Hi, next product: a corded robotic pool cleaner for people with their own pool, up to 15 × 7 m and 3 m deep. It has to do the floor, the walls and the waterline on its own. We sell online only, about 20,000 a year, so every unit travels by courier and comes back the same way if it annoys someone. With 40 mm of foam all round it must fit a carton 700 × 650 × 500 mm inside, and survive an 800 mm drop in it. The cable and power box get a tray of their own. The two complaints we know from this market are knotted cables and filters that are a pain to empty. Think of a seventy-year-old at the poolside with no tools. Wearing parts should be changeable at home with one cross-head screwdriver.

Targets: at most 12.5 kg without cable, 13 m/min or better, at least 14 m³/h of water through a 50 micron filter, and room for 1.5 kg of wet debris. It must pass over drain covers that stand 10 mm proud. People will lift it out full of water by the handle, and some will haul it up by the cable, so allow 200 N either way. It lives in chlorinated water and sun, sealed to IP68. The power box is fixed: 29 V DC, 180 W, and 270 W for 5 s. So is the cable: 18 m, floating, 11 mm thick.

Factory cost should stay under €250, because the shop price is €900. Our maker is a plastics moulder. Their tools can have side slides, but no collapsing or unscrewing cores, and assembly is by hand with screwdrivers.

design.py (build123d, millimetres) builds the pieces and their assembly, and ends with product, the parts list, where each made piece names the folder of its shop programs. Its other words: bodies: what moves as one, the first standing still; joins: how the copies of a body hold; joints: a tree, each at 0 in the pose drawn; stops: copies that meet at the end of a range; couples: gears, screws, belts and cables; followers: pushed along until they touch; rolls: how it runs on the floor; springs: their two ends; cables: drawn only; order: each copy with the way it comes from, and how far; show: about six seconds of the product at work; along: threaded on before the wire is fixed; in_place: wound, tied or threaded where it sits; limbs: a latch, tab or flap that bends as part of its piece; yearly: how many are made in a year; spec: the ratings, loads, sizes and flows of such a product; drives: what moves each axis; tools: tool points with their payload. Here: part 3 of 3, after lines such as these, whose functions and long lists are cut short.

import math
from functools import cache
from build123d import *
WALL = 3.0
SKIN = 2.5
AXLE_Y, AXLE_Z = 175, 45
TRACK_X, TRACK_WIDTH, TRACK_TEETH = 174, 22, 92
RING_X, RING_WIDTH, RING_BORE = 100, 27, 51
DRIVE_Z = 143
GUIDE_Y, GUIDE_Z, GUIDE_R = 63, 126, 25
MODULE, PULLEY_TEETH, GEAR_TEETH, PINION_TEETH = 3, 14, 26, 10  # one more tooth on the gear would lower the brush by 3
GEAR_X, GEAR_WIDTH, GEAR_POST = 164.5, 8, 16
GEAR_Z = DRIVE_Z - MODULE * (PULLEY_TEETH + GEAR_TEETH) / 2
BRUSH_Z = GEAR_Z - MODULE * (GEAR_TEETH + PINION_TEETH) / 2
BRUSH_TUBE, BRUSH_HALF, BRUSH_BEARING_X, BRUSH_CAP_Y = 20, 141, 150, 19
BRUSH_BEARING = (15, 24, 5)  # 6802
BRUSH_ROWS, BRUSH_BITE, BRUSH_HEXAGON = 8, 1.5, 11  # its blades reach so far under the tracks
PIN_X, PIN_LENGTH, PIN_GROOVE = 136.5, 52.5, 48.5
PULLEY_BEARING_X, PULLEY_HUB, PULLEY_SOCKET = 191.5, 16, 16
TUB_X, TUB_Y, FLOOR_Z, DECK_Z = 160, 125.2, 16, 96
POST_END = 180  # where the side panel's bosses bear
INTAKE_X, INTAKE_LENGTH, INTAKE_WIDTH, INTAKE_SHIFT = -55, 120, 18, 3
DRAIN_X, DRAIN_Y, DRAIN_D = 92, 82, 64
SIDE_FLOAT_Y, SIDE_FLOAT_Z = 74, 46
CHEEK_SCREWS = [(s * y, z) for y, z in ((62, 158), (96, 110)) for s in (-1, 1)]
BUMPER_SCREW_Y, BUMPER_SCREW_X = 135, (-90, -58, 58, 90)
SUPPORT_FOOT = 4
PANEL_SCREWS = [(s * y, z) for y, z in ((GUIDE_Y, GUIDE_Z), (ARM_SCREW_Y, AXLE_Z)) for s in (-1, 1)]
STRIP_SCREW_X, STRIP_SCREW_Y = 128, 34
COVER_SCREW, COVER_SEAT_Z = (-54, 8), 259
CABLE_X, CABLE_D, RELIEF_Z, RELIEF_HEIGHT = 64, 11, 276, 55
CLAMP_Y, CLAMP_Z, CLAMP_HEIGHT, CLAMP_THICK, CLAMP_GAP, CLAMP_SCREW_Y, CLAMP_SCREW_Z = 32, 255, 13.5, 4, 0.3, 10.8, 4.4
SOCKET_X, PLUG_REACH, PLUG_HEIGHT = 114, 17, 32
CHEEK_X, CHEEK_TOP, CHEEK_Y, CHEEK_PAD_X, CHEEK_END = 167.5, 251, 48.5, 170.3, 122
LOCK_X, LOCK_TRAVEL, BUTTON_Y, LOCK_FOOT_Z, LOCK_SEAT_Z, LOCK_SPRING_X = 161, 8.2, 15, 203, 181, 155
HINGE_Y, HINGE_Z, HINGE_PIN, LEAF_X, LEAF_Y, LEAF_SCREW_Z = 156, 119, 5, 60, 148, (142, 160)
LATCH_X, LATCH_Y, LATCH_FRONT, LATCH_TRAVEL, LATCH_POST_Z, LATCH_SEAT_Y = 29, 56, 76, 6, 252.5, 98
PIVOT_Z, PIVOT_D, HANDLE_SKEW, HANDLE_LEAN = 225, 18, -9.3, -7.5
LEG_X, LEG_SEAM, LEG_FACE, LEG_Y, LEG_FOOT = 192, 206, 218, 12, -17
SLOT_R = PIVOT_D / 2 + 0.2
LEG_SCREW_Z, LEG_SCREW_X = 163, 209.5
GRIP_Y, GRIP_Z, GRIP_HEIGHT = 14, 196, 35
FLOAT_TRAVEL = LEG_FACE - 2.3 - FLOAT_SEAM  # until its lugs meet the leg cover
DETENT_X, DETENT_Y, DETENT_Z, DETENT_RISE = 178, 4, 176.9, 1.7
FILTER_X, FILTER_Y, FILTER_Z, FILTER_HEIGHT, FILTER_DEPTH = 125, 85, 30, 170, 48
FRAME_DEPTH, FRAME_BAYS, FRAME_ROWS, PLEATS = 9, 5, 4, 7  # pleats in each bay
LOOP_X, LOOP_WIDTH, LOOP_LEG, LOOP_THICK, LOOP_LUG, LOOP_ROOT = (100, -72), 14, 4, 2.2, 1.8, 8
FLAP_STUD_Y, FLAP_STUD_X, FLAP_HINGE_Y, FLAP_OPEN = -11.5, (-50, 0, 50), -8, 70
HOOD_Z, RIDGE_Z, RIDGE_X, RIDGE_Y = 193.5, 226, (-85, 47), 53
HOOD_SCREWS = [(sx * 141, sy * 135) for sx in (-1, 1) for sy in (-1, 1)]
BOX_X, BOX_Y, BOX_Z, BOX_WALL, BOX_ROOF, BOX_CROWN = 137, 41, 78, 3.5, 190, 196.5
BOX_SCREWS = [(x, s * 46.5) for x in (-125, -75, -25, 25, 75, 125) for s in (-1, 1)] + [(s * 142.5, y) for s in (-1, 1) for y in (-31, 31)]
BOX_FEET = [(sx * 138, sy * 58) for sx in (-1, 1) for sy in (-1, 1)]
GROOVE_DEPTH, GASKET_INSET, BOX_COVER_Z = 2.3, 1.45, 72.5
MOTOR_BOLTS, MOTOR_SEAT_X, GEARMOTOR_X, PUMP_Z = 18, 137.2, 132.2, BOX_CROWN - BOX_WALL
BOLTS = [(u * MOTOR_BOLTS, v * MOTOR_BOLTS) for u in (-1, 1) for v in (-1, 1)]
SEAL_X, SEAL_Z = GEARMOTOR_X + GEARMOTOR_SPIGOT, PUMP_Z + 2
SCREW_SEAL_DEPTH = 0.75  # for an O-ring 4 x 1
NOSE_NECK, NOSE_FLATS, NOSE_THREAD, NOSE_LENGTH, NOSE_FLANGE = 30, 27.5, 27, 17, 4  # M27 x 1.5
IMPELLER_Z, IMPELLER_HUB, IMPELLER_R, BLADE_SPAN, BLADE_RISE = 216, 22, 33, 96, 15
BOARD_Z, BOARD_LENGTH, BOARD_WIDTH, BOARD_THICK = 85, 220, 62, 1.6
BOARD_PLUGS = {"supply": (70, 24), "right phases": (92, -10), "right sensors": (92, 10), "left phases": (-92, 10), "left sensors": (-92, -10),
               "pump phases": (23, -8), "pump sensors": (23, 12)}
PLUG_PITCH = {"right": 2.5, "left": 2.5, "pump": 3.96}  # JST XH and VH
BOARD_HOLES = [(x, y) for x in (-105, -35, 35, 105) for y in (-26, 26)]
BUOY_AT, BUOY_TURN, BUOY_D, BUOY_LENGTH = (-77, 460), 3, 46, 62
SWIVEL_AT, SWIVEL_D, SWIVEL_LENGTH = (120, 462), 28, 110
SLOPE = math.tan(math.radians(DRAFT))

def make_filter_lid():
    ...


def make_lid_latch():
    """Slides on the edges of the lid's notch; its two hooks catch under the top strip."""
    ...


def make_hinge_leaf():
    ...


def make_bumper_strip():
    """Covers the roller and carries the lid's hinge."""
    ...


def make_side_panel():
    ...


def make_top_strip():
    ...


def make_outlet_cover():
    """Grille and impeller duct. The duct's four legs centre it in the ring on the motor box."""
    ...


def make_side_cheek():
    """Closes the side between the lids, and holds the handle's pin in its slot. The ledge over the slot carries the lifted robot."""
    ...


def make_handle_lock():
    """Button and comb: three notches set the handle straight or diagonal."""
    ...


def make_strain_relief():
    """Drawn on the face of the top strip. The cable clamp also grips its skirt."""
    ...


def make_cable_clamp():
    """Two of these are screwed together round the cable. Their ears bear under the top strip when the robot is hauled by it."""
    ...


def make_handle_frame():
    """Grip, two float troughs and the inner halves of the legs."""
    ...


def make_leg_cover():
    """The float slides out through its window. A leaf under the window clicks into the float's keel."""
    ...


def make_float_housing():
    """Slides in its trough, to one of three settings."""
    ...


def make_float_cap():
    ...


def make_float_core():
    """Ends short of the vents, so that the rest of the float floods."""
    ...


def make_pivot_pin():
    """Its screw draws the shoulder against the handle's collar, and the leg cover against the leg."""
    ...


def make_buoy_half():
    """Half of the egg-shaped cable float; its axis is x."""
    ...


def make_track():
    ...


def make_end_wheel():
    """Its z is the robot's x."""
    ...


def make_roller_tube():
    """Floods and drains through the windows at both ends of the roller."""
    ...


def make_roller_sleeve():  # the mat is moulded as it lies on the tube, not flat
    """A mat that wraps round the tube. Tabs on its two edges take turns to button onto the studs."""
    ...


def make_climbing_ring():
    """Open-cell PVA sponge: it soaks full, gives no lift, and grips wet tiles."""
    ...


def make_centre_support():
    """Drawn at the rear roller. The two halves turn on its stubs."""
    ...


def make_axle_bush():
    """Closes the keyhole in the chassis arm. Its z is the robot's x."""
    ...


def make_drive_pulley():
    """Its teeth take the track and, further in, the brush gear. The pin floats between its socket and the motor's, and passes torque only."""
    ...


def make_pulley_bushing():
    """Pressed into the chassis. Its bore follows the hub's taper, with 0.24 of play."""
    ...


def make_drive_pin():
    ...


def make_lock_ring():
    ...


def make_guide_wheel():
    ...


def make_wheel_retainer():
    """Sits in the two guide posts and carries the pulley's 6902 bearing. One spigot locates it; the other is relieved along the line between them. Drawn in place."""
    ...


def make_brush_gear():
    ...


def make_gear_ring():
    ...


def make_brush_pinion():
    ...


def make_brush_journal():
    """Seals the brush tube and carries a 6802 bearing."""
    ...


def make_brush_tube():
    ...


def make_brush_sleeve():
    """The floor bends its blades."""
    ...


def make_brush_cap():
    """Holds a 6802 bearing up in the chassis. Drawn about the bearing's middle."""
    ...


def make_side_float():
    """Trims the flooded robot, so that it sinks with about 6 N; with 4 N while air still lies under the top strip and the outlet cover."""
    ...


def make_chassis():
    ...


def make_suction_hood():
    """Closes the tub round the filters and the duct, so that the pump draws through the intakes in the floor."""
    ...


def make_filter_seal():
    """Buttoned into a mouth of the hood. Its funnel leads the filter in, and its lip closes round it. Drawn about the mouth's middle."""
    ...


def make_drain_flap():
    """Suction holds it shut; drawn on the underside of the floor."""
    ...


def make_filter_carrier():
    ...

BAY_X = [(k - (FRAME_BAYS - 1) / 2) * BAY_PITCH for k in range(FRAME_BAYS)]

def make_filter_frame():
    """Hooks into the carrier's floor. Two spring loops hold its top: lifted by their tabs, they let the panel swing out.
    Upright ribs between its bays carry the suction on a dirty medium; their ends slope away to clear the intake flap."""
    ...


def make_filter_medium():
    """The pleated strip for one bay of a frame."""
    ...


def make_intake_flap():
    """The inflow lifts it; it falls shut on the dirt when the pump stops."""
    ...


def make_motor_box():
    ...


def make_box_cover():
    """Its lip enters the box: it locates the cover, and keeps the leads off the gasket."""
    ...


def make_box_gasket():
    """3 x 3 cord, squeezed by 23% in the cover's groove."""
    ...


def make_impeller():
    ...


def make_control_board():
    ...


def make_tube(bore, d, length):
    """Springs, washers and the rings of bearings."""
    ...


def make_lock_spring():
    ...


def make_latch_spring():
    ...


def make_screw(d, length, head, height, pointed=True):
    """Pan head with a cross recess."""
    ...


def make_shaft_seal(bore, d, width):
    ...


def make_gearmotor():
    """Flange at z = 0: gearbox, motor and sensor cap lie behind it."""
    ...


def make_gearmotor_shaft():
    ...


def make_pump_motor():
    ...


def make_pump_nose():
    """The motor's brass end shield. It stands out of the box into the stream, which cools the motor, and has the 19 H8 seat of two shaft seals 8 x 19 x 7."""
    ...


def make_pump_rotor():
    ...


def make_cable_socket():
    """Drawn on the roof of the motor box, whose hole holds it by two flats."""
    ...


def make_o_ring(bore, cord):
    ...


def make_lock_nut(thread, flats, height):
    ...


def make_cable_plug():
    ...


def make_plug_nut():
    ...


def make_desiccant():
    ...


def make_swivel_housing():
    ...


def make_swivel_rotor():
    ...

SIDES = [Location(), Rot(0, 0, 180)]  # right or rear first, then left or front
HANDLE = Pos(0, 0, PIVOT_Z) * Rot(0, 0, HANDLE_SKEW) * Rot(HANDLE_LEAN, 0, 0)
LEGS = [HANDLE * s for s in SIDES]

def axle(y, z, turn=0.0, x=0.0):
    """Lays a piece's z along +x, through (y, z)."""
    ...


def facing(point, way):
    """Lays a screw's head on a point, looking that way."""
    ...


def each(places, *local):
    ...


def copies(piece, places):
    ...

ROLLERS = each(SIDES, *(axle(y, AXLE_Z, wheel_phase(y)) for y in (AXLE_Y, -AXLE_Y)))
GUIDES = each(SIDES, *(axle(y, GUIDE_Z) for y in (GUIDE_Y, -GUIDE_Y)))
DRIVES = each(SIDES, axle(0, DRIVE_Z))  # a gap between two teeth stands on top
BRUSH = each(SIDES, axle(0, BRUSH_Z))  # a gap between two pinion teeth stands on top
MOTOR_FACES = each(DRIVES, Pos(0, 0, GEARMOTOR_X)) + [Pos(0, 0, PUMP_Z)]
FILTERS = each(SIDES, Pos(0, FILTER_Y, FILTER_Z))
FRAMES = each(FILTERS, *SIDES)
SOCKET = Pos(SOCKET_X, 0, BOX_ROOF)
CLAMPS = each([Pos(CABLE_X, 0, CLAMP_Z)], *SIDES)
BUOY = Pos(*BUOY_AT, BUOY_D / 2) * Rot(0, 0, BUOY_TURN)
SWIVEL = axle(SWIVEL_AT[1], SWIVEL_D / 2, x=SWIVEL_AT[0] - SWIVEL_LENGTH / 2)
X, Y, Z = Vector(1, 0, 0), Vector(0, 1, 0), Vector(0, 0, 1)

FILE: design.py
LONG_SCREWS = {  # 3.9 x 16
    "box": [facing((x, y, BOX_COVER_Z), -Z) for x, y in BOX_SCREWS],
    "feet": [facing((x, y, BOX_Z + BOX_WALL), Z) for x, y in BOX_FEET],
    "floats": each(LEGS, facing((LEG_SCREW_X, 0, LEG_SCREW_Z), X)),
    "pivots": each(LEGS, facing((LEG_SCREW_X, 0, 0), X)),
    "latches": each(SIDES, facing((0, LATCH_FRONT - SKIN - 1, LATCH_POST_Z), -Y)),
    "bumpers": each(SIDES, *(facing((x, BUMPER_SCREW_Y, DECK_Z - WALL), -Z) for x in BUMPER_SCREW_X)),
    "supports": each(SIDES, facing((0, BUMPER_SCREW_Y, DECK_Z - WALL - SUPPORT_FOOT), -Z)),
    "caps": each(SIDES, *(facing((BRUSH_BEARING_X, y, BRUSH_Z - WALL), -Z) for y in (-BRUSH_CAP_Y, BRUSH_CAP_Y))),
    "panels": each(SIDES, *(facing((POST_END + SKIN, y, z), X) for y, z in PANEL_SCREWS))}
SHORT_SCREWS = {  # 3.9 x 13
    "hood": [facing((x, y, DECK_Z + WALL), Z) for x, y in HOOD_SCREWS],
    "cheeks": each(SIDES, *(facing((CHEEK_PAD_X, y, z), X) for y, z in CHEEK_SCREWS)),
    "strip": each(SIDES, *(facing((STRIP_SCREW_X, y, CHEEK_TOP - SKIN - (STRIP_SCREW_X + 2 - CHEEK_END) * SLOPE), -Z) for y in (-STRIP_SCREW_Y, STRIP_SCREW_Y))),
    "cover": [facing((*COVER_SCREW, COVER_SEAT_Z), Z)],
    "leaves": each(SIDES, *(facing((x, LEAF_Y, z), -Y) for x in (LEAF_X, -LEAF_X) for z in LEAF_SCREW_Z)),
    "clamp": each(CLAMPS, facing((CLAMP_GAP + CLAMP_THICK, -CLAMP_SCREW_Y, CLAMP_SCREW_Z), X)),
    "pinion": [BRUSH[1] * Pos(0, 0, GEAR_X + GEAR_WIDTH + 1)]}
MOTOR_SCREWS = each(DRIVES, *(Pos(u, v, MOTOR_SEAT_X) for u, v in BOLTS))
BRUSH_BEARINGS = each(BRUSH, Pos(0, 0, BRUSH_BEARING_X - BRUSH_BEARING[2] / 2))

if __name__ == "__main__":
    assembly = Compound(children=[
        Location() * make_chassis(),  # Chassis-1
        *copies(make_drain_flap(), each(SIDES, Pos(DRAIN_X, DRAIN_Y, FLOOR_Z))),  # Drain flap
        Location() * make_motor_box(),  # Motor box-1
        Location() * make_box_cover(),  # Box cover-1
        Pos(0, 0, BOX_Z - GROOVE_DEPTH) * make_box_gasket(),  # Box gasket-1
        *copies(make_gearmotor(), MOTOR_FACES[:2]),  # Gearmotor
        *copies(make_gearmotor_shaft(), MOTOR_FACES[:2]),  # Gearmotor shaft
        MOTOR_FACES[2] * make_pump_motor(),  # Pump motor-1
        MOTOR_FACES[2] * make_pump_nose(),  # Pump nose-1
        MOTOR_FACES[2] * make_pump_rotor(),  # Pump rotor-1
        Pos(0, 0, PUMP_Z - 0.95) * make_o_ring(34, 2.5),  # Nose seal-1
        Pos(0, 0, BOX_CROWN) * make_lock_nut(NOSE_THREAD, 36, 6),  # Nose nut-1
        *copies(make_shaft_seal(12, 22, 5), each(DRIVES, Pos(0, 0, SEAL_X), Pos(0, 0, SEAL_X + 5))),  # Drive seal
        *copies(make_shaft_seal(8, 19, 7), [Pos(0, 0, SEAL_Z), Pos(0, 0, SEAL_Z + 7)]),  # Pump seal
        Pos(0, 0, IMPELLER_Z) * make_impeller(),  # Impeller-1
        Pos(0, 0, BOARD_Z) * make_control_board(),  # Control board-1
        Pos(-70, 0, BOX_Z - GROOVE_DEPTH) * make_desiccant(),  # Desiccant-1
        SOCKET * make_cable_socket(),  # Cable socket-1
        SOCKET * Pos(0, 0, 0.78) * make_o_ring(22, 2),  # Socket seal-1
        SOCKET * Pos(0, 0, -BOX_WALL - 4) * make_lock_nut(20, 26, 4),  # Socket nut-1
        SOCKET * make_cable_plug(),  # Cable plug-1
        SOCKET * make_plug_nut(),  # Plug nut-1
        Location() * make_suction_hood(),  # Suction hood-1
        *copies(make_filter_seal(), each(SIDES, Pos(0, FILTER_Y, HOOD_Z))),  # Filter seal
        Location() * make_top_strip(),  # Top strip-1
        Location() * make_outlet_cover(),  # Outlet cover-1
        Pos(CABLE_X, 0, RELIEF_Z) * make_strain_relief(),  # Strain relief-1
        *copies(make_cable_clamp(), CLAMPS),  # Cable clamp
        *copies(make_side_cheek(), SIDES),  # Side cheek
        *copies(make_handle_lock(), SIDES),  # Handle lock
        *copies(make_lock_spring(), each(SIDES, Pos(LOCK_SPRING_X, 0, LOCK_SEAT_Z))),  # Lock spring
        HANDLE * make_handle_frame(),  # Handle frame-1
        *copies(make_leg_cover(), LEGS),  # Leg cover
        *copies(make_float_housing(), LEGS),  # Float housing
        *copies(make_float_cap(), LEGS),  # Float cap
        *copies(make_float_core(), LEGS),  # Float core
        *copies(make_pivot_pin(), LEGS),  # Pivot pin
        *copies(make_filter_carrier(), FILTERS),  # Filter carrier
        *copies(make_filter_frame(), FRAMES),  # Filter frame
        *copies(make_filter_medium(), each(FRAMES, *(Pos(x, 0, 0) for x in BAY_X))),  # Filter medium
        *copies(make_intake_flap(), each(FILTERS, Pos(INTAKE_X, 0, 0))),  # Intake flap
        *copies(make_bumper_strip(), SIDES),  # Bumper strip
        *copies(make_filter_lid(), SIDES),  # Filter lid
        *copies(make_hinge_leaf(), each(SIDES, Pos(LEAF_X, 0, 0), Pos(-LEAF_X, 0, 0))),  # Hinge leaf
        *copies(make_lid_latch(), SIDES),  # Lid latch
        *copies(make_latch_spring(), each(SIDES, facing((0, LATCH_FRONT, LATCH_POST_Z), Y))),  # Latch spring
        BRUSH[0] * make_brush_tube(),  # Brush tube-1
        *copies(make_brush_sleeve(), each(SIDES, axle(0, BRUSH_Z, 180 / BRUSH_ROWS))),  # Brush sleeve
        *copies(make_brush_journal(), BRUSH),  # Brush journal
        *copies(make_tube(15, 17.9, 5), BRUSH_BEARINGS),  # Brush bearing inner
        *copies(make_tube(18, 24, 5), BRUSH_BEARINGS),  # Brush bearing outer
        *copies(make_brush_cap(), each(SIDES, Pos(BRUSH_BEARING_X, 0, BRUSH_Z))),  # Brush cap
        BRUSH[1] * make_brush_pinion(),  # Brush pinion-1
        SIDES[1] * axle(0, GEAR_Z, 90) * make_brush_gear(),  # Brush gear-1
        SIDES[1] * axle(0, GEAR_Z) * make_gear_ring(),  # Gear ring-1
        *copies(make_centre_support(), SIDES),  # Centre support
        *copies(make_roller_tube(), ROLLERS),  # Roller tube
        *copies(make_end_wheel(), ROLLERS),  # End wheel
        *copies(make_roller_sleeve(), ROLLERS),  # Roller sleeve
        *copies(make_climbing_ring(), each(ROLLERS, Pos(0, 0, RING_X))),  # Climbing ring
        *copies(make_axle_bush(), ROLLERS),  # Axle bush
        *copies(make_pulley_bushing(), DRIVES),  # Pulley bushing
        *copies(make_drive_pulley(), DRIVES),  # Drive pulley
        *copies(make_drive_pin(), each(DRIVES, Pos(0, 0, PIN_X))),  # Drive pin
        *copies(make_lock_ring(), each(DRIVES, Pos(0, 0, PIN_X + PIN_GROOVE + 0.05))),  # Lock ring
        *copies(make_tube(15, 19.2, 7), each(DRIVES, Pos(0, 0, PULLEY_BEARING_X))),  # Pulley bearing inner
        *copies(make_tube(19.3, 28, 7), each(DRIVES, Pos(0, 0, PULLEY_BEARING_X))),  # Pulley bearing outer
        *copies(make_guide_wheel(), GUIDES),  # Guide wheel
        *copies(make_side_float(), each(SIDES, axle(SIDE_FLOAT_Y, SIDE_FLOAT_Z), axle(-SIDE_FLOAT_Y, SIDE_FLOAT_Z))),  # Side float
        *copies(make_track(), each(SIDES, axle(0, 0, x=TRACK_X))),  # Track
        *copies(make_wheel_retainer(), SIDES),  # Wheel retainer
        *copies(make_side_panel(), SIDES),  # Side panel
        *copies(make_buoy_half(), [BUOY, BUOY * Rot(180, 0, 0)]),  # Cable float half
        SWIVEL * make_swivel_housing(),  # Swivel housing-1
        SWIVEL * make_swivel_rotor(),  # Swivel rotor-1
        *copies(make_screw(3.9, 16, 7.4, 3.2), sum(LONG_SCREWS.values(), [])),  # Long screw
        *copies(make_screw(3.9, 13, 7.4, 3.2), sum(SHORT_SCREWS.values(), [])),  # Short screw
        *copies(make_screw(2.9, 9.5, 5.5, 2.4), [Pos(x, y, BOARD_Z + BOARD_THICK) for x, y in BOARD_HOLES]),  # Board screw
        *copies(make_screw(4, 16, 8, 3.1, False), MOTOR_SCREWS),  # Gearmotor screw
        *copies(make_o_ring(4, 1), each(MOTOR_SCREWS, Pos(0, 0, -SCREW_SEAL_DEPTH / 2))),  # Screw seal
        Pos(0, 0, IMPELLER_Z + IMPELLER_HUB + SKIN) * make_screw(4, 12, 8, 3.1, False),  # Pump screw-1
        *copies(make_tube(4.3, 12, 1), each(LONG_SCREWS["latches"], Pos(0, 0, -1))),  # Latch washer
        SHORT_SCREWS["pinion"][0] * Pos(0, 0, -1) * make_tube(4.3, 15, 1),  # Washer-1
    ])


# ---------------------------------------------------------------- the product
def named(piece, *numbers):
    return [f"{piece}-{n}" for n in numbers]


def screws(use, side=None):
    """The names of the screws for one use; side 1 or 2 takes one half of them."""
    piece, table = ("Long screw", LONG_SCREWS) if use in LONG_SCREWS else ("Short screw", SHORT_SCREWS)
    first = 1 + sum(len(table[k]) for k in list(table)[:list(table).index(use)])
    names = named(piece, *range(first, first + len(table[use])))
    return names if side is None else names[(side - 1) * len(names) // 2:side * len(names) // 2]


def media(panel):
    """The names of the pleated strips in one filter panel."""
    return named("Filter medium", *range((panel - 1) * FRAME_BAYS + 1, panel * FRAME_BAYS + 1))


def made(name, material, finish, **more):
    return {name: {"folder": name.lower().replace(" ", "_"), "material": material, "finish": finish, **more}}


def bought(name, what, finish, material, grams, **more):
    return {name: {"bought": what, "finish": finish, "material": material, "grams": grams, **more}}


def tapped(start, end, spots):
    return [{"male": False, "d": 4, "pitch": 0.7, "from": [*at, start], "to": [*at, end]} for at in spots]


def put(names, way, travel=60):
    return {"put": [names] if isinstance(names, str) else names, "from": way, "travel": travel}


def led(names, *path):
    return {"put": [names] if isinstance(names, str) else names, "path": path}


def swung(panel, middle, way):
    """A filter panel is hooked into the floor of its carrier and swung shut; way is the sign of y that it faces."""
    foot = (0, middle + way * FILTER_DEPTH / 2, FILTER_Z + WALL / 2)
    return {**led(f"@filter panel {panel}", WALL * Z, way * 30 * Y), "turn": {"at": foot, "axis": -way * X, "angle": 4}}


def group(name, first, *steps):
    return {"group": name, "steps": [{"put": [first]}, *steps]}


def hinge(name, at, axis, on="frame", **more):
    return {"name": name, "type": "hinge", "on": on, "moves": name, "at": at, "axis": axis, **more}


def slide(name, at, axis, travel, on="frame", **more):
    return {"name": name, "type": "slide", "on": on, "moves": name, "at": at, "axis": axis, "range": [0, travel], **more}


def cable(d, finish, *points):
    return {"d": d, "finish": finish, "through": [["frame", at, way] for at, way in points]}


BLUE, WHITE, GREY, IVORY, BLACK = "#4a86d0 plastic", "#f2f2f0 plastic", "#a6a6a2 plastic", "#e9e4d0 plastic", "black plastic"
POM, STEEL = "acetal (POM)", "stainless steel 316"
GEARMOTOR = "geared brushless motor 24 V 20 W, 40:1, Hall sensors"
PUMP_MOTOR = "brushless pump motor 24 V 85 W 2800 rpm, Hall sensors, brass nose M27"
CONNECTOR = "sealed 2-pole panel connector M20 with elbow plug, IP68, 10 A"
CABLE_SWIVEL = "cable swivel, 2-pole slip ring, IP68, 10 A"
SIDE = [(1, 1, "right"), (2, -1, "left")]  # copy, sign of x, name
END = [(1, 1, "rear"), (2, -1, "front")]  # copy, sign of y, name
CORNER = [(1, 1, 1, "right rear"), (2, 1, -1, "right front"), (3, -1, -1, "left front"), (4, -1, 1, "left rear")]
PIVOT = X.rotate(Axis.Z, HANDLE_SKEW)
LID_OPEN, HANDLE_BACK, HANDLE_FORWARD = 95.5, -92.5, 107.5
PLUG_TOP = BOARD_Z + 12


def heading(place, way):
    return (place * Pos(way)).position - place.position


def at_buoy(x):
    return (BUOY * Pos(x, 0, 0)).position, -X.rotate(Axis.Z, BUOY_TURN)


def motor_lead(d, finish, x, z, plug, shift=0):
    """From the underside of a motor to a plug on the board, by a loop that lets the box's cover be laid aside."""
    (px, py), run = plug, PLUG_TOP + 9
    way, side, radius = math.copysign(1, px - x), math.copysign(1, py), 10 - shift
    turn, middle, start, end = px + 16 * way, py + 10 * side, py - shift * side, py + shift * side
    return cable(d, finish, ((x, start, z), -Z), ((x + way * (z - run), start, run), way * X), ((turn, middle + side * radius, run), way * X), ((turn + way * radius, middle, run), -side * Y),
                 ((turn, end, run), -way * X), ((px + 9 * way, end, run), -way * X), ((px, end, PLUG_TOP), -Z))


def motor_leads(motor, x, z):
    phases = [motor_lead(1.8, colour + " rubber", x, z, BOARD_PLUGS[motor + " phases"], shift) for shift, colour in ((-PLUG_PITCH[motor], "red"), (0, "white"), (PLUG_PITCH[motor], "black"))]
    return phases + [motor_lead(2, "grey rubber", x, z, BOARD_PLUGS[motor + " sensors"])]


def supply_wire(colour, shift):
    """From the socket round the right gearmotor to J1, with a loop like the motors' leads."""
    (px, py), x, y, turn = BOARD_PLUGS["supply"], SOCKET_X + shift, 32, 34
    return cable(2, colour + " rubber", ((x, 0, BOX_ROOF - 11), -Z), ((x, 7, BOX_ROOF - 18), Y), ((x, y, DRIVE_Z + 4), -Z), ((SOCKET_X - 11, y, 136 - shift), -X), ((turn, y, 136 - shift), -X),
                 ((turn - 11 + shift, y, 125), -Z), ((turn, y, 114 + shift), X), ((px - 16, y, 114 + shift), X), ((px + shift, py, PLUG_TOP), -Z))


product = {
    "name": "Robotic pool cleaner",
    "yearly": 20000,
    "pieces": {
        **made("Chassis", "ABS", "#8f9192 plastic"), **made("Drain flap", "rubber EPDM", "black rubber"), **made("Suction hood", "ABS", WHITE),
        **made("Motor box", "PP-GF30", BLACK), **made("Box cover", "PP-GF30", BLACK), **made("Box gasket", "rubber NBR", "black rubber"),
        **made("Filter seal", "rubber EPDM", "black rubber"), **made("Cable clamp", "PP-GF30", BLACK), **made("Impeller", "PP-GF30", IVORY), **made("Control board", "FR4", "green plastic"),
        **made("Top strip", "ASA", BLUE), **made("Outlet cover", "ASA", BLUE), **made("Strain relief", "TPE", "black rubber"), **made("Side cheek", "ASA", BLUE),
        **made("Handle lock", POM, GREY), **made("Lock spring", STEEL, "stainless steel"),
        **made("Handle frame", "ASA", BLUE), **made("Leg cover", "ASA", BLUE), **made("Float housing", "ASA", BLUE), **made("Float cap", "ASA", BLUE),
        **made("Float core", "foam", "white foam"), **made("Pivot pin", POM, BLUE),
        **made("Filter carrier", "PP", GREY), **made("Filter frame", "ABS", WHITE), **made("Intake flap", "rubber EPDM", "black rubber"),
        **made("Bumper strip", "ASA", GREY), **made("Filter lid", "ASA", WHITE), **made("Hinge leaf", POM, WHITE), **made("Lid latch", POM, GREY),
        **made("Latch spring", STEEL, "stainless steel"),
        **made("Brush tube", "PVC", "clear"), **made("Brush sleeve", "TPE", "#7f828e rubber"), **made("Brush journal", "ABS", WHITE), **made("Brush cap", POM, WHITE),
        **made("Brush pinion", POM, WHITE), **made("Brush gear", POM, IVORY), **made("Gear ring", POM, WHITE),
        **made("Centre support", POM, "#b9b9b6 plastic"), **made("Roller tube", "PP", "#b9b9b6 plastic"), **made("End wheel", POM, "#b9b9b6 plastic"),
        **made("Roller sleeve", "TPE", "#7f828e rubber"), **made("Climbing ring", "foam", "#dededc foam"), **made("Axle bush", "HDPE", IVORY),
        **made("Pulley bushing", "HDPE", IVORY), **made("Drive pulley", POM, WHITE), **made("Drive pin", STEEL, "stainless steel"), **made("Lock ring", POM, WHITE),
        **made("Guide wheel", POM, WHITE), **made("Side float", "foam", "white foam"), **made("Track", "TPU", "#a09f9b rubber"),
        **made("Wheel retainer", "PC", "clear"), **made("Side panel", "ASA", BLUE), **made("Cable float half", "HDPE", "#6a92e0 plastic"),
        **bought("Gearmotor", GEARMOTOR, "aluminium", "aluminium", 860, threads=tapped(0, -12, BOLTS)),
        **bought("Gearmotor shaft", GEARMOTOR, "stainless steel", STEEL, 40),
        **bought("Pump motor", PUMP_MOTOR, "dark grey paint", "steel", 780),

        **bought("Pump nose", PUMP_MOTOR, "brass", "brass C360", 95, threads=[{"male": True, "d": NOSE_THREAD, "pitch": 1.5, "from": [0, 0, BOX_WALL - 0.3], "to": [0, 0, NOSE_LENGTH]}]),
        **bought("Nose nut", "lock nut M27 x 1.5, brass", "brass", "brass C360", 28, threads=[{"male": False, "d": NOSE_THREAD, "pitch": 1.5, "from": [0, 0, 0], "to": [0, 0, 6]}]),
        **bought("Pump rotor", PUMP_MOTOR, "stainless steel", STEEL, 320, threads=tapped(IMPELLER_Z + IMPELLER_HUB - PUMP_Z, IMPELLER_Z + IMPELLER_HUB - PUMP_Z - 12, [(0, 0)])),
        **bought("Drive seal", "shaft seal 12 x 22 x 5 NBR, stainless spring", "black rubber", "rubber NBR", 3),
        **bought("Pump seal", "shaft seal 8 x 19 x 7 NBR, twin lip, stainless spring", "black rubber", "rubber NBR", 3),
        **bought("Desiccant", "silica gel sachet 5 g", "#c8a070 paint", "paper", 5),
        **bought("Cable socket", CONNECTOR, BLACK, "PA6", 14, threads=[{"male": True, "d": 20, "pitch": 1.5, "from": [0, 0, 0], "to": [0, 0, -11]},
                                                                      {"male": True, "d": 22, "pitch": 1.5, "from": [0, 0, 3], "to": [0, 0, 18]}]),
        **bought("Socket nut", CONNECTOR, BLACK, "PA6", 2, threads=[{"male": False, "d": 20, "pitch": 1.5, "from": [0, 0, 0], "to": [0, 0, 4]}]),
        **{name: {"bought": f"ORING {size}", "material": "rubber EPDM", "finish": "black rubber"} for name, size in (("Socket seal", "22x2"), ("Nose seal", "34x2.5"), ("Screw seal", "4x1"))},
        **bought("Washer", "wide washer 4.3 x 15 x 1", "stainless steel", STEEL, 1.3), **bought("Latch washer", "large washer ISO 7093, 4.3 x 12 x 1", "stainless steel", STEEL, 0.8),
        **bought("Cable plug", CONNECTOR, BLACK, "PA6", 12),
        **bought("Plug nut", CONNECTOR, WHITE, "PA6", 7, threads=[{"male": False, "d": 22, "pitch": 1.5, "from": [0, 0, 7], "to": [0, 0, 21]}]),
        **bought("Filter medium", "pleated polyester filter medium 46 x 160 x 8, porous, 50 micron", "white fabric", "polyester", 5.6),
        **bought("Swivel housing", CABLE_SWIVEL, WHITE, POM, 50), **bought("Swivel rotor", CABLE_SWIVEL, WHITE, POM, 25),
        **{f"{use} bearing {race}": {"bought": f"BEARING {size}-2RS", "material": STEEL, "finish": "stainless steel"}
           for use, size in (("Brush", 6802), ("Pulley", 6902)) for race in ("inner", "outer")},
        **{name: {"bought": what, "material": STEEL, "finish": "stainless steel"} for name, what in (
            ("Long screw", "TAPPING 3.9x16"), ("Short screw", "TAPPING 3.9x13"), ("Board screw", "TAPPING 2.9x9.5"),
            ("Gearmotor screw", "ISO7045 M4x16"), ("Pump screw", "ISO7045 M4x12"))}},  # bought with a locking patch on the thread
    "bodies": {
        "frame": ["Chassis-1"],
        **{f"{side} drive": [f"{p}-{n}" for p in ("Gearmotor shaft", "Drive pin", "Lock ring", "Drive pulley", "Pulley bearing outer")] for n, _, side in SIDE},
        **{f"{corner} roller": [f"{p}-{n}" for p in ("End wheel", "Roller tube", "Roller sleeve", "Climbing ring")] for n, _, _, corner in CORNER},
        **{f"{corner} guide": [f"Guide wheel-{n}"] for n, _, _, corner in CORNER},
        "brush gear": ["Brush gear-1"],
        "centre brush": ["Brush tube-1", "Brush pinion-1", "Washer-1", *screws("pinion"), *(f"{p}-{n}" for p in ("Brush sleeve", "Brush journal", "Brush bearing inner") for n in (1, 2))],
        "impeller": ["Pump rotor-1", "Impeller-1", "Pump screw-1"],
        "handle": ["Handle frame-1", *screws("floats"), *screws("pivots"), *(f"{p}-{n}" for p in ("Leg cover", "Pivot pin") for n in (1, 2))],
        **{f"{side} float": [f"{p}-{n}" for p in ("Float housing", "Float cap", "Float core")] for n, _, side in SIDE},
        **{f"{side} lock": [f"Handle lock-{n}"] for n, _, side in SIDE},
        **{f"{end} lid": [f"Filter lid-{n}", f"Latch spring-{n}", f"Latch washer-{n}", *named("Hinge leaf", 2 * n - 1, 2 * n), *screws("leaves", n), *screws("latches", n)] for n, _, end in END},
        **{f"{end} latch": [f"Lid latch-{n}"] for n, _, end in END},
        **{f"{end} filter": [f"Filter carrier-{n}", f"Intake flap-{n}", *named("Filter frame", 2 * n - 1, 2 * n), *media(2 * n - 1), *media(2 * n)] for n, _, end in END},
        "swivel": ["Swivel rotor-1"]},
    "joins": [
        *([f"Drive seal-{n}", "Motor box-1", "press"] for n in range(1, 5)), ["Desiccant-1", "Box cover-1", "rests"], ["Strain relief-1", "Top strip-1", "snap"],
        ["Gear ring-1", "Chassis-1", "press"], ["Cable float half-1", "Cable float half-2", "weld"],
        *([f"{a}-{n}", b, how] for n in (1, 2) for a, b, how in (
            ("Pump seal", "Pump nose-1", "press"), ("Drain flap", "Chassis-1", "snap"), ("Filter seal", "Suction hood-1", "snap"), ("Cable clamp", "Strain relief-1", "clamp"), ("Pulley bushing", "Chassis-1", "press"),
            ("Brush journal", "Brush tube-1", "glue"), ("Brush sleeve", "Brush tube-1", "press"))),
        *([f"{a}-{n}", f"{b}-{n}", how] for n in (1, 2) for a, b, how in (
            ("Float cap", "Float housing", "weld"), ("Float core", "Float housing", "press"), ("Intake flap", "Filter carrier", "snap"), ("Lock ring", "Drive pin", "snap"),
            ("Brush bearing inner", "Brush journal", "press"), ("Pulley bearing outer", "Drive pulley", "press"))),
        *([f"{a}-{n}", f"{b}-{n}", how] for n in range(1, 5) for a, b, how in (
            ("End wheel", "Roller tube", "press"), ("Roller sleeve", "Roller tube", "snap"), ("Climbing ring", "Roller sleeve", "press"))),
        *([strip, f"Filter frame-{n}", "glue"] for n in range(1, 5) for strip in media(n)),
        *([f"{a}-{n}", "Chassis-1", "press"] for n in range(1, 5) for a in ("Axle bush", "Side float")),
        *([f"Filter frame-{n}", f"Filter carrier-{(n + 1) // 2}", "snap"] for n in range(1, 5))],
    "joints": [
        *(hinge(f"{side} drive", (s * TRACK_X, 0, DRIVE_Z), X) for _, s, side in SIDE),
        *(hinge(f"{corner} roller", (sx * RING_X, sy * AXLE_Y, AXLE_Z), X) for _, sx, sy, corner in CORNER),
        *(hinge(f"{corner} guide", (sx * (TRACK_X + TRACK_WIDTH / 2), sy * GUIDE_Y, GUIDE_Z), X) for _, sx, sy, corner in CORNER),
        hinge("brush gear", (-GEAR_X - GEAR_WIDTH, 0, GEAR_Z), X), hinge("centre brush", (0, 0, BRUSH_Z), X), hinge("impeller", (0, 0, PUMP_Z), Z),
        hinge("handle", (0, 0, PIVOT_Z), PIVOT, range=[HANDLE_BACK, HANDLE_FORWARD], holds_by="posed"),
        *(slide(f"{side} float", (LEGS[n - 1] * Pos(DETENT_X, 0, GRIP_Z)).position, s * PIVOT, FLOAT_TRAVEL, on="handle", holds_by=[f"Leg cover-{n}", f"Float housing-{n}"]) for n, s, side in SIDE),
        *(slide(f"{side} lock", (s * LOCK_X, 0, PIVOT_Z), -Z, LOCK_TRAVEL) for _, s, side in SIDE),
        *(hinge(f"{end} lid", (0, s * HINGE_Y, HINGE_Z), -s * X, range=[0, LID_OPEN], after={f"{end} latch": LATCH_TRAVEL}, holds_by="hand") for _, s, end in END),
        *(slide(f"{end} latch", (0, s * LATCH_FRONT, LATCH_POST_Z), s * Y, LATCH_TRAVEL, on=f"{end} lid") for _, s, end in END),
        *(slide(f"{end} filter", (0, s * FILTER_Y, FILTER_Z), Z, 240, comes_out=True, holds_by="hand", after={f"{end} latch": LATCH_TRAVEL, f"{end} lid": LID_OPEN, "handle": 60 * s}) for _, s, end in END),
        hinge("swivel", (*SWIVEL_AT, SWIVEL_D / 2), X)],
    "stops": [
        *({"joint": "handle", "at": at, "between": ["Handle frame-1", f"Filter lid-{n}"]} for n, at in ((1, HANDLE_BACK), (2, HANDLE_FORWARD))),
        *({"joint": f"{end} lid", "at": LID_OPEN, "between": [f"Filter lid-{n}", f"Bumper strip-{n}"]} for n, _, end in END),
        *({"joint": f"{side} float", "at": at, "between": [f"Float housing-{n}", stop]} for n, _, side in SIDE for at, stop in ((0, "Handle frame-1"), (FLOAT_TRAVEL, f"Leg cover-{n}")))],
    "couples": [
        *({"follows": f"{corner} roller", "drive": f"{corner.split()[0]} drive", "between": [f"End wheel-{n}", f"Drive pulley-{(n + 1) // 2}"], "belt": f"Track-{(n + 1) // 2}"}
          for n, _, _, corner in CORNER),
        *({"follows": f"{corner} guide", "drive": f"{corner.split()[0]} drive", "between": [f"Guide wheel-{n}", f"Drive pulley-{(n + 1) // 2}"], "belt": f"Track-{(n + 1) // 2}", "crossed": True}
          for n, _, _, corner in CORNER),
        {"follows": "brush gear", "drive": "left drive", "ratio": -PULLEY_TEETH / GEAR_TEETH, "between": ["Brush gear-1", "Drive pulley-2"]},
        {"follows": "centre brush", "drive": "brush gear", "ratio": -GEAR_TEETH / PINION_TEETH, "between": ["Brush pinion-1", "Brush gear-1"]}],
    "rolls": {"along": [0, -1, 0], "wheels": [[f"{corner} roller", f"Climbing ring-{n}"] for n, _, _, corner in CORNER], "driven_by": "left front roller"},
    "limbs": [
        *({"name": f"{end} flap", "of": f"Intake flap-{n}", "box": [[-INTAKE_LENGTH, FLAP_HINGE_Y, WALL - 1], [INTAKE_LENGTH, 20, WALL + 3]],
           "at": [s * INTAKE_X, s * (FILTER_Y + FLAP_HINGE_Y), FILTER_Z + WALL + 0.75], "axis": s * X, "range": [0, FLAP_OPEN]} for n, s, end in END),
        *({"name": f"{side} detent", "of": f"Leg cover-{n}", "box": [[DETENT_X - 5, -DETENT_Y - 0.3, DETENT_Z - 4], [LEG_FACE - 3, DETENT_Y + 0.3, DETENT_Z + 3]],
           "at": (LEGS[n - 1] * Pos(LEG_FACE - 3, 0, DETENT_Z - 2)).position, "axis": heading(LEGS[n - 1], -Y), "range": [0, 3]} for n, _, side in SIDE),
        *({"name": f"panel {n} loop {k}", "of": f"Filter frame-{n}", "box": [[x - LOOP_WIDTH, -15, FILTER_HEIGHT], [x + LOOP_WIDTH, FILTER_DEPTH / 2, FILTER_HEIGHT + 10]],
           "at": (place * Pos(x, FILTER_DEPTH / 2, FILTER_HEIGHT + LOOP_THICK / 2)).position, "axis": heading(place, -X), "range": [0, 4.5]}
          for n, place in enumerate(FRAMES, 1) for k, x in enumerate(LOOP_X, 1))],
    "followers": [{"joint": f"{side} detent", "between": [f"{side} detent", f"Float housing-{n}"], "toward": -1} for n, _, side in SIDE],
    "springs": [
        *({"copy": f"Lock spring-{n}", "from": ["frame", (s * LOCK_SPRING_X, 0, LOCK_SEAT_Z)], "to": [f"{side} lock", (s * LOCK_SPRING_X, 0, LOCK_FOOT_Z)]} for n, s, side in SIDE),
        *({"copy": f"Latch spring-{n}", "from": [f"{end} lid", (0, s * LATCH_SEAT_Y, LATCH_POST_Z)], "to": [f"{end} latch", (0, s * LATCH_FRONT, LATCH_POST_Z)]} for n, s, end in END)],
    "drives": [
        *({"joint": f"{side} drive", "by": [f"Gearmotor-{n}", f"Gearmotor shaft-{n}"], "rated": 2, "peak": 4, "speed": 480} for n, _, side in SIDE),
        {"joint": "impeller", "by": ["Pump motor-1", "Pump rotor-1"], "rated": 0.28, "peak": 0.4, "speed": 16800}],
    "tools": [{"on": f"Filter carrier-{n}", "at": (0, s * FILTER_Y, FILTER_Z + 40), "payload_kg": 0.75} for n, s, _ in END],
    # Supply: 29 V DC, 6.2 A continuous and 9.3 A for 5 s, from the poolside box (a cabinet of its own, left out), whose button cuts it and so stops every drive.
    #   It comes by the floating cable, the swivel, the lead, the sealed connector and two wires to J1, with the 10 A fuse F1 and surge diode D1.
    # Rails on the board: 29 V for the bridges; 12 V, 0.2 A from U2 for the gates; 5 V, 60 mA from U3 for the Hall sensors; 3.3 V, 60 mA from U4 for U1 and gyroscope U5.
    # Right gearmotor, 1 A, 2 A peak, limited at 2.4 A: bridge U6, phases on J2, Hall sensors on J3.  Left gearmotor: U7, J4, J5.
    # Pump motor, 3.6 A from the supply and 4.3 A in its phases, 5 A peak: six 35 A, 60 V transistors that lose 1.5 W together, with gate drivers U8, U11 and U12; phases on J6, Hall sensors on J7.
    #   Each motor's current tells the controller of obstacles, overload and running dry. There are no brakes.
    "cables": [
        # The lead bends slack from its plug to the clamp, and runs on through the strain relief to the swivel
        cable(CABLE_D, "#4a86d0 rubber", ((SOCKET_X - PLUG_REACH, 0, BOX_ROOF + PLUG_HEIGHT), -X), ((CABLE_X, 0, CLAMP_Z), Z), ((CABLE_X, 0, RELIEF_Z + RELIEF_HEIGHT), Z),
              ((CABLE_X + 18, 31, RELIEF_Z + RELIEF_HEIGHT + 36), (0.5, 0.87, 0)), ((CABLE_X + 44, 76, RELIEF_Z + RELIEF_HEIGHT + 15), (0.35, 0.6, -0.72)),
              ((245, 300, 70), (0.3, 0.65, -0.7)), ((280, 400, 8), Y), ((SWIVEL_AT[0] + SWIVEL_LENGTH / 2 + 40, SWIVEL_AT[1], SWIVEL_D / 2), -X),
              ((SWIVEL_AT[0] + SWIVEL_LENGTH / 2, SWIVEL_AT[1], SWIVEL_D / 2), -X)),
        # The floating cable is 18 m long; only its end is drawn
        {"d": CABLE_D, "finish": "black rubber", "through": [["swivel", (SWIVEL_AT[0] - SWIVEL_LENGTH / 2, SWIVEL_AT[1], SWIVEL_D / 2), -X], ["frame", *at_buoy(BUOY_LENGTH / 2 + 14)]]},
        cable(CABLE_D, "#4a86d0 rubber", at_buoy(BUOY_LENGTH / 2 + 14), at_buoy(BUOY_LENGTH / 2 - 2)),
        cable(CABLE_D, "#4a86d0 rubber", at_buoy(BUOY_LENGTH / 2 - 2), at_buoy(2 - BUOY_LENGTH / 2), ((-215, 436, 24), (-1, -0.27, 0)), ((-345, 394, 24), (-1, -0.38, 0))),
        supply_wire("red", -2), supply_wire("black", 2),
        *motor_leads("right", 58, DRIVE_Z - 24), *motor_leads("left", -58, DRIVE_Z - 24), *motor_leads("pump", -14, PUMP_Z - 78)],
    "order": [
        group("lower half", "Box cover-1", put("Box gasket-1", Z, 20), put("Desiccant-1", Z, 20), put("Control board-1", Z, 20), put(named("Board screw", *range(1, 9)), Z, 20)),
        {"group": "pump", "steps": [{"put": ["Pump motor-1", "Pump nose-1", "Pump rotor-1"]}, put("Nose seal-1", Z, 60)]},
        group("motor unit", "Motor box-1", put("Socket seal-1", Z, 20), put("Cable socket-1", Z, 30), put("Socket nut-1", -Z, 120),
              *(step for n, s, _ in SIDE for step in (
                  led([f"Gearmotor-{n}", f"Gearmotor shaft-{n}"], -s * 24 * X, -110 * Z), put(named("Screw seal", *range(4 * n - 3, 4 * n + 1)), s * X, 20),
                  put(named("Gearmotor screw", *range(4 * n - 3, 4 * n + 1)), s * X, 30), put(f"Drive seal-{2 * n - 1}", s * X, 30), put(f"Drive seal-{2 * n}", s * X, 30))),
              put("@pump", -Z, 170), put("Nose nut-1", Z, 60),
              put("Pump seal-1", Z, 50), put("Pump seal-2", Z, 50), put("@lower half", -Z), put(screws("box"), -Z, 30),
              put("Impeller-1", Z, 40), put("Pump screw-1", Z, 20)),
        {"put": ["Chassis-1"]}, put(named("Drain flap", 1, 2), -Z, 20), put("@motor unit", Z, 140), put(screws("feet"), Z, 130),
        put("Suction hood-1", Z, 160), put(screws("hood"), Z, 40), put(named("Filter seal", 1, 2), Z, 20),
        *(group(f"{side} cheek", f"Side cheek-{n}", led(f"Handle lock-{n}", -LOCK_TRAVEL * Z, -s * 60 * X), put(f"Lock spring-{n}", -s * X, 40)) for n, s, side in SIDE),
        group("saddle", "Top strip-1", *(put(f"@{side} cheek", s * X) for _, s, side in SIDE), put(screws("strip"), -Z, 20)),
        put("@saddle", Z, 160), *(put(screws("cheeks", n), s * X, 40) for n, s, _ in SIDE),
        group("lead", "Strain relief-1", *(put(f"Cable clamp-{n}", s * X, 20) for n, s, _ in SIDE), *(put(screws("clamp", n), s * X, 20) for n, s, _ in SIDE)),
        led("@lead", -CABLE_X * X, 40 * Z), put("Outlet cover-1", Z, 120), put(screws("cover"), Z, 40),
        *(group(f"filter panel {k}", f"Filter frame-{k}", put(media(k), way * Y, 20)) for k, way in ((1, -1), (2, 1), (3, 1), (4, -1))),
        *(step for n, s, end in END for step in (
            group(f"{end} filter", f"Filter carrier-{n}", led(f"Intake flap-{n}", 10 * Z, 60 * Y), swung(2 * n - 1, s * FILTER_Y, s), swung(2 * n, s * FILTER_Y, -s)),
            put(f"@{end} filter", Z, 260))),
        *(group(f"{side} float", f"Float housing-{n}", put(f"Float core-{n}", s * PIVOT, 120), put(f"Float cap-{n}", s * PIVOT, 20)) for n, s, side in SIDE),
        group("handle", "Handle frame-1", *(step for n, s, side in SIDE for step in (
            put(f"@{side} float", s * PIVOT, 140), put(f"Leg cover-{n}", s * PIVOT, 60), put(screws("floats", n), s * PIVOT, 40)))),
        put("@handle", Z, 100),
        *(step for n, s, _ in SIDE for step in (led(f"Pivot pin-{n}", -s * 64 * PIVOT, -s * 200 * Y), put(screws("pivots", n), s * PIVOT, 40))),
        led(["Cable plug-1", "Plug nut-1"], 13.5 * Z, 200 * Y),  # they are on the lead
        *(step for n, s, end in END for step in (
            group(f"{end} lid", f"Filter lid-{n}", put(f"Latch spring-{n}", -s * Y, 70), put(f"Lid latch-{n}", -s * Y, 60), put(f"Latch washer-{n}", -s * Y, 50), put(screws("latches", n), -s * Y, 60)),
            group(f"{end} end", f"Bumper strip-{n}", led(f"Hinge leaf-{2 * n - 1}", -s * 15 * X, 40 * Z), led(f"Hinge leaf-{2 * n}", s * 15 * X, 40 * Z),
                  led(f"@{end} lid", s * 5 * Y, 4 * Z, s * 180 * Y), put(screws("leaves", n), -s * Y, 40)),
            put(f"@{end} end", s * Y, 200), put(screws("bumpers", n), -Z, 100))),
        group("centre brush", "Brush tube-1", *(step for n, s, _ in SIDE for step in (
            put(f"Brush sleeve-{n}", s * X, 160), put(f"Brush journal-{n}", s * X, 30), put([f"Brush bearing inner-{n}", f"Brush bearing outer-{n}"], s * X, 40))),
              put("Brush pinion-1", -X, 20), put("Washer-1", -X, 10), put(screws("pinion"), -X, 20)),
        put("@centre brush", -Z), put(named("Brush cap", 1, 2), -Z, 30), put(screws("caps"), -Z, 40),
        *(group(f"{corner} roller", f"Roller tube-{n}", {"put": [f"Roller sleeve-{n}"], "in_place": "wound"}, put(f"Climbing ring-{n}", sx * X, 70),
                put(f"End wheel-{n}", sx * X, 30)) for n, sx, _, corner in CORNER),
        *(step for n, _, end in END for step in (
            group(f"{end} rollers", f"Centre support-{n}", *(put(f"@{side} {end} roller", s * X, 30) for _, s, side in SIDE)),
            put(f"@{end} rollers", -Z, 110), put(screws("supports", n), -Z, 110))),
        put("Brush gear-1", -X, 50), put("Gear ring-1", -X, 30),
        *(step for n, s, side in SIDE for step in (
            put(named("Axle bush", 2 * n - 1, 2 * n), s * X, 20), put(named("Side float", 2 * n - 1, 2 * n), s * X, 50), put(f"Pulley bushing-{n}", s * X, 50), put(f"Drive pulley-{n}", s * X),
            group(f"{side} pin", f"Drive pin-{n}", put(f"Lock ring-{n}", -s * Y, 20)), put(f"@{side} pin", s * X, 70),
            put([f"Pulley bearing inner-{n}", f"Pulley bearing outer-{n}"], s * X, 20),
            {"put": [f"Track-{n}"], "in_place": "wound"},  # stretched on as a closed band
            put(named("Guide wheel", 2 * n - 1, 2 * n), s * X, 40), put(f"Wheel retainer-{n}", s * X, 30), put(f"Side panel-{n}", s * X), put(screws("panels", n), s * X))),
        {"put": ["Swivel housing-1", "Swivel rotor-1"], "from": Z, "travel": 40}, put("Cable float half-2", -Z, 30), put("Cable float half-1", Z, 30)],
    "show": [
        {"move": {"left drive": 720, "right drive": 720, "impeller": 2880, "handle": -25, "front flap": 60, "rear flap": 60, "swivel": 90}, "seconds": 2, "steady": True},
        {"move": {"left drive": 0, "right drive": 0, "impeller": 5760, "handle": 30, "swivel": 0}, "seconds": 2, "steady": True},
        {"move": {"handle": -70, "front flap": 0, "rear flap": 0, "front latch": LATCH_TRAVEL}, "seconds": 0.7},
        {"move": {"front lid": LID_OPEN}, "seconds": 0.8},
        {"move": {"front filter": 170}, "seconds": 0.8}],
    "spec": {"grams": 11000, "volts": 29, "watts": 180, "ip": 68,  # the mass is that of the robot without its cable
             "loads": [{"on": "Handle frame-1", "newtons": 200, "way": Z, "at": (HANDLE * Pos(0, 0, GRIP_Z)).position},  # lifted out full of water
                       {"on": "Side cheek-1", "newtons": 100, "way": Z, "at": (CHEEK_X, 0, PIVOT_Z + SLOT_R)},  # the same with the handle set straight
                       {"on": "Cable clamp-1", "newtons": 200, "way": Z, "at": (CABLE_X + CABLE_D / 2, 0, CLAMP_Z + 4)}]},  # hauled up by the cable
}
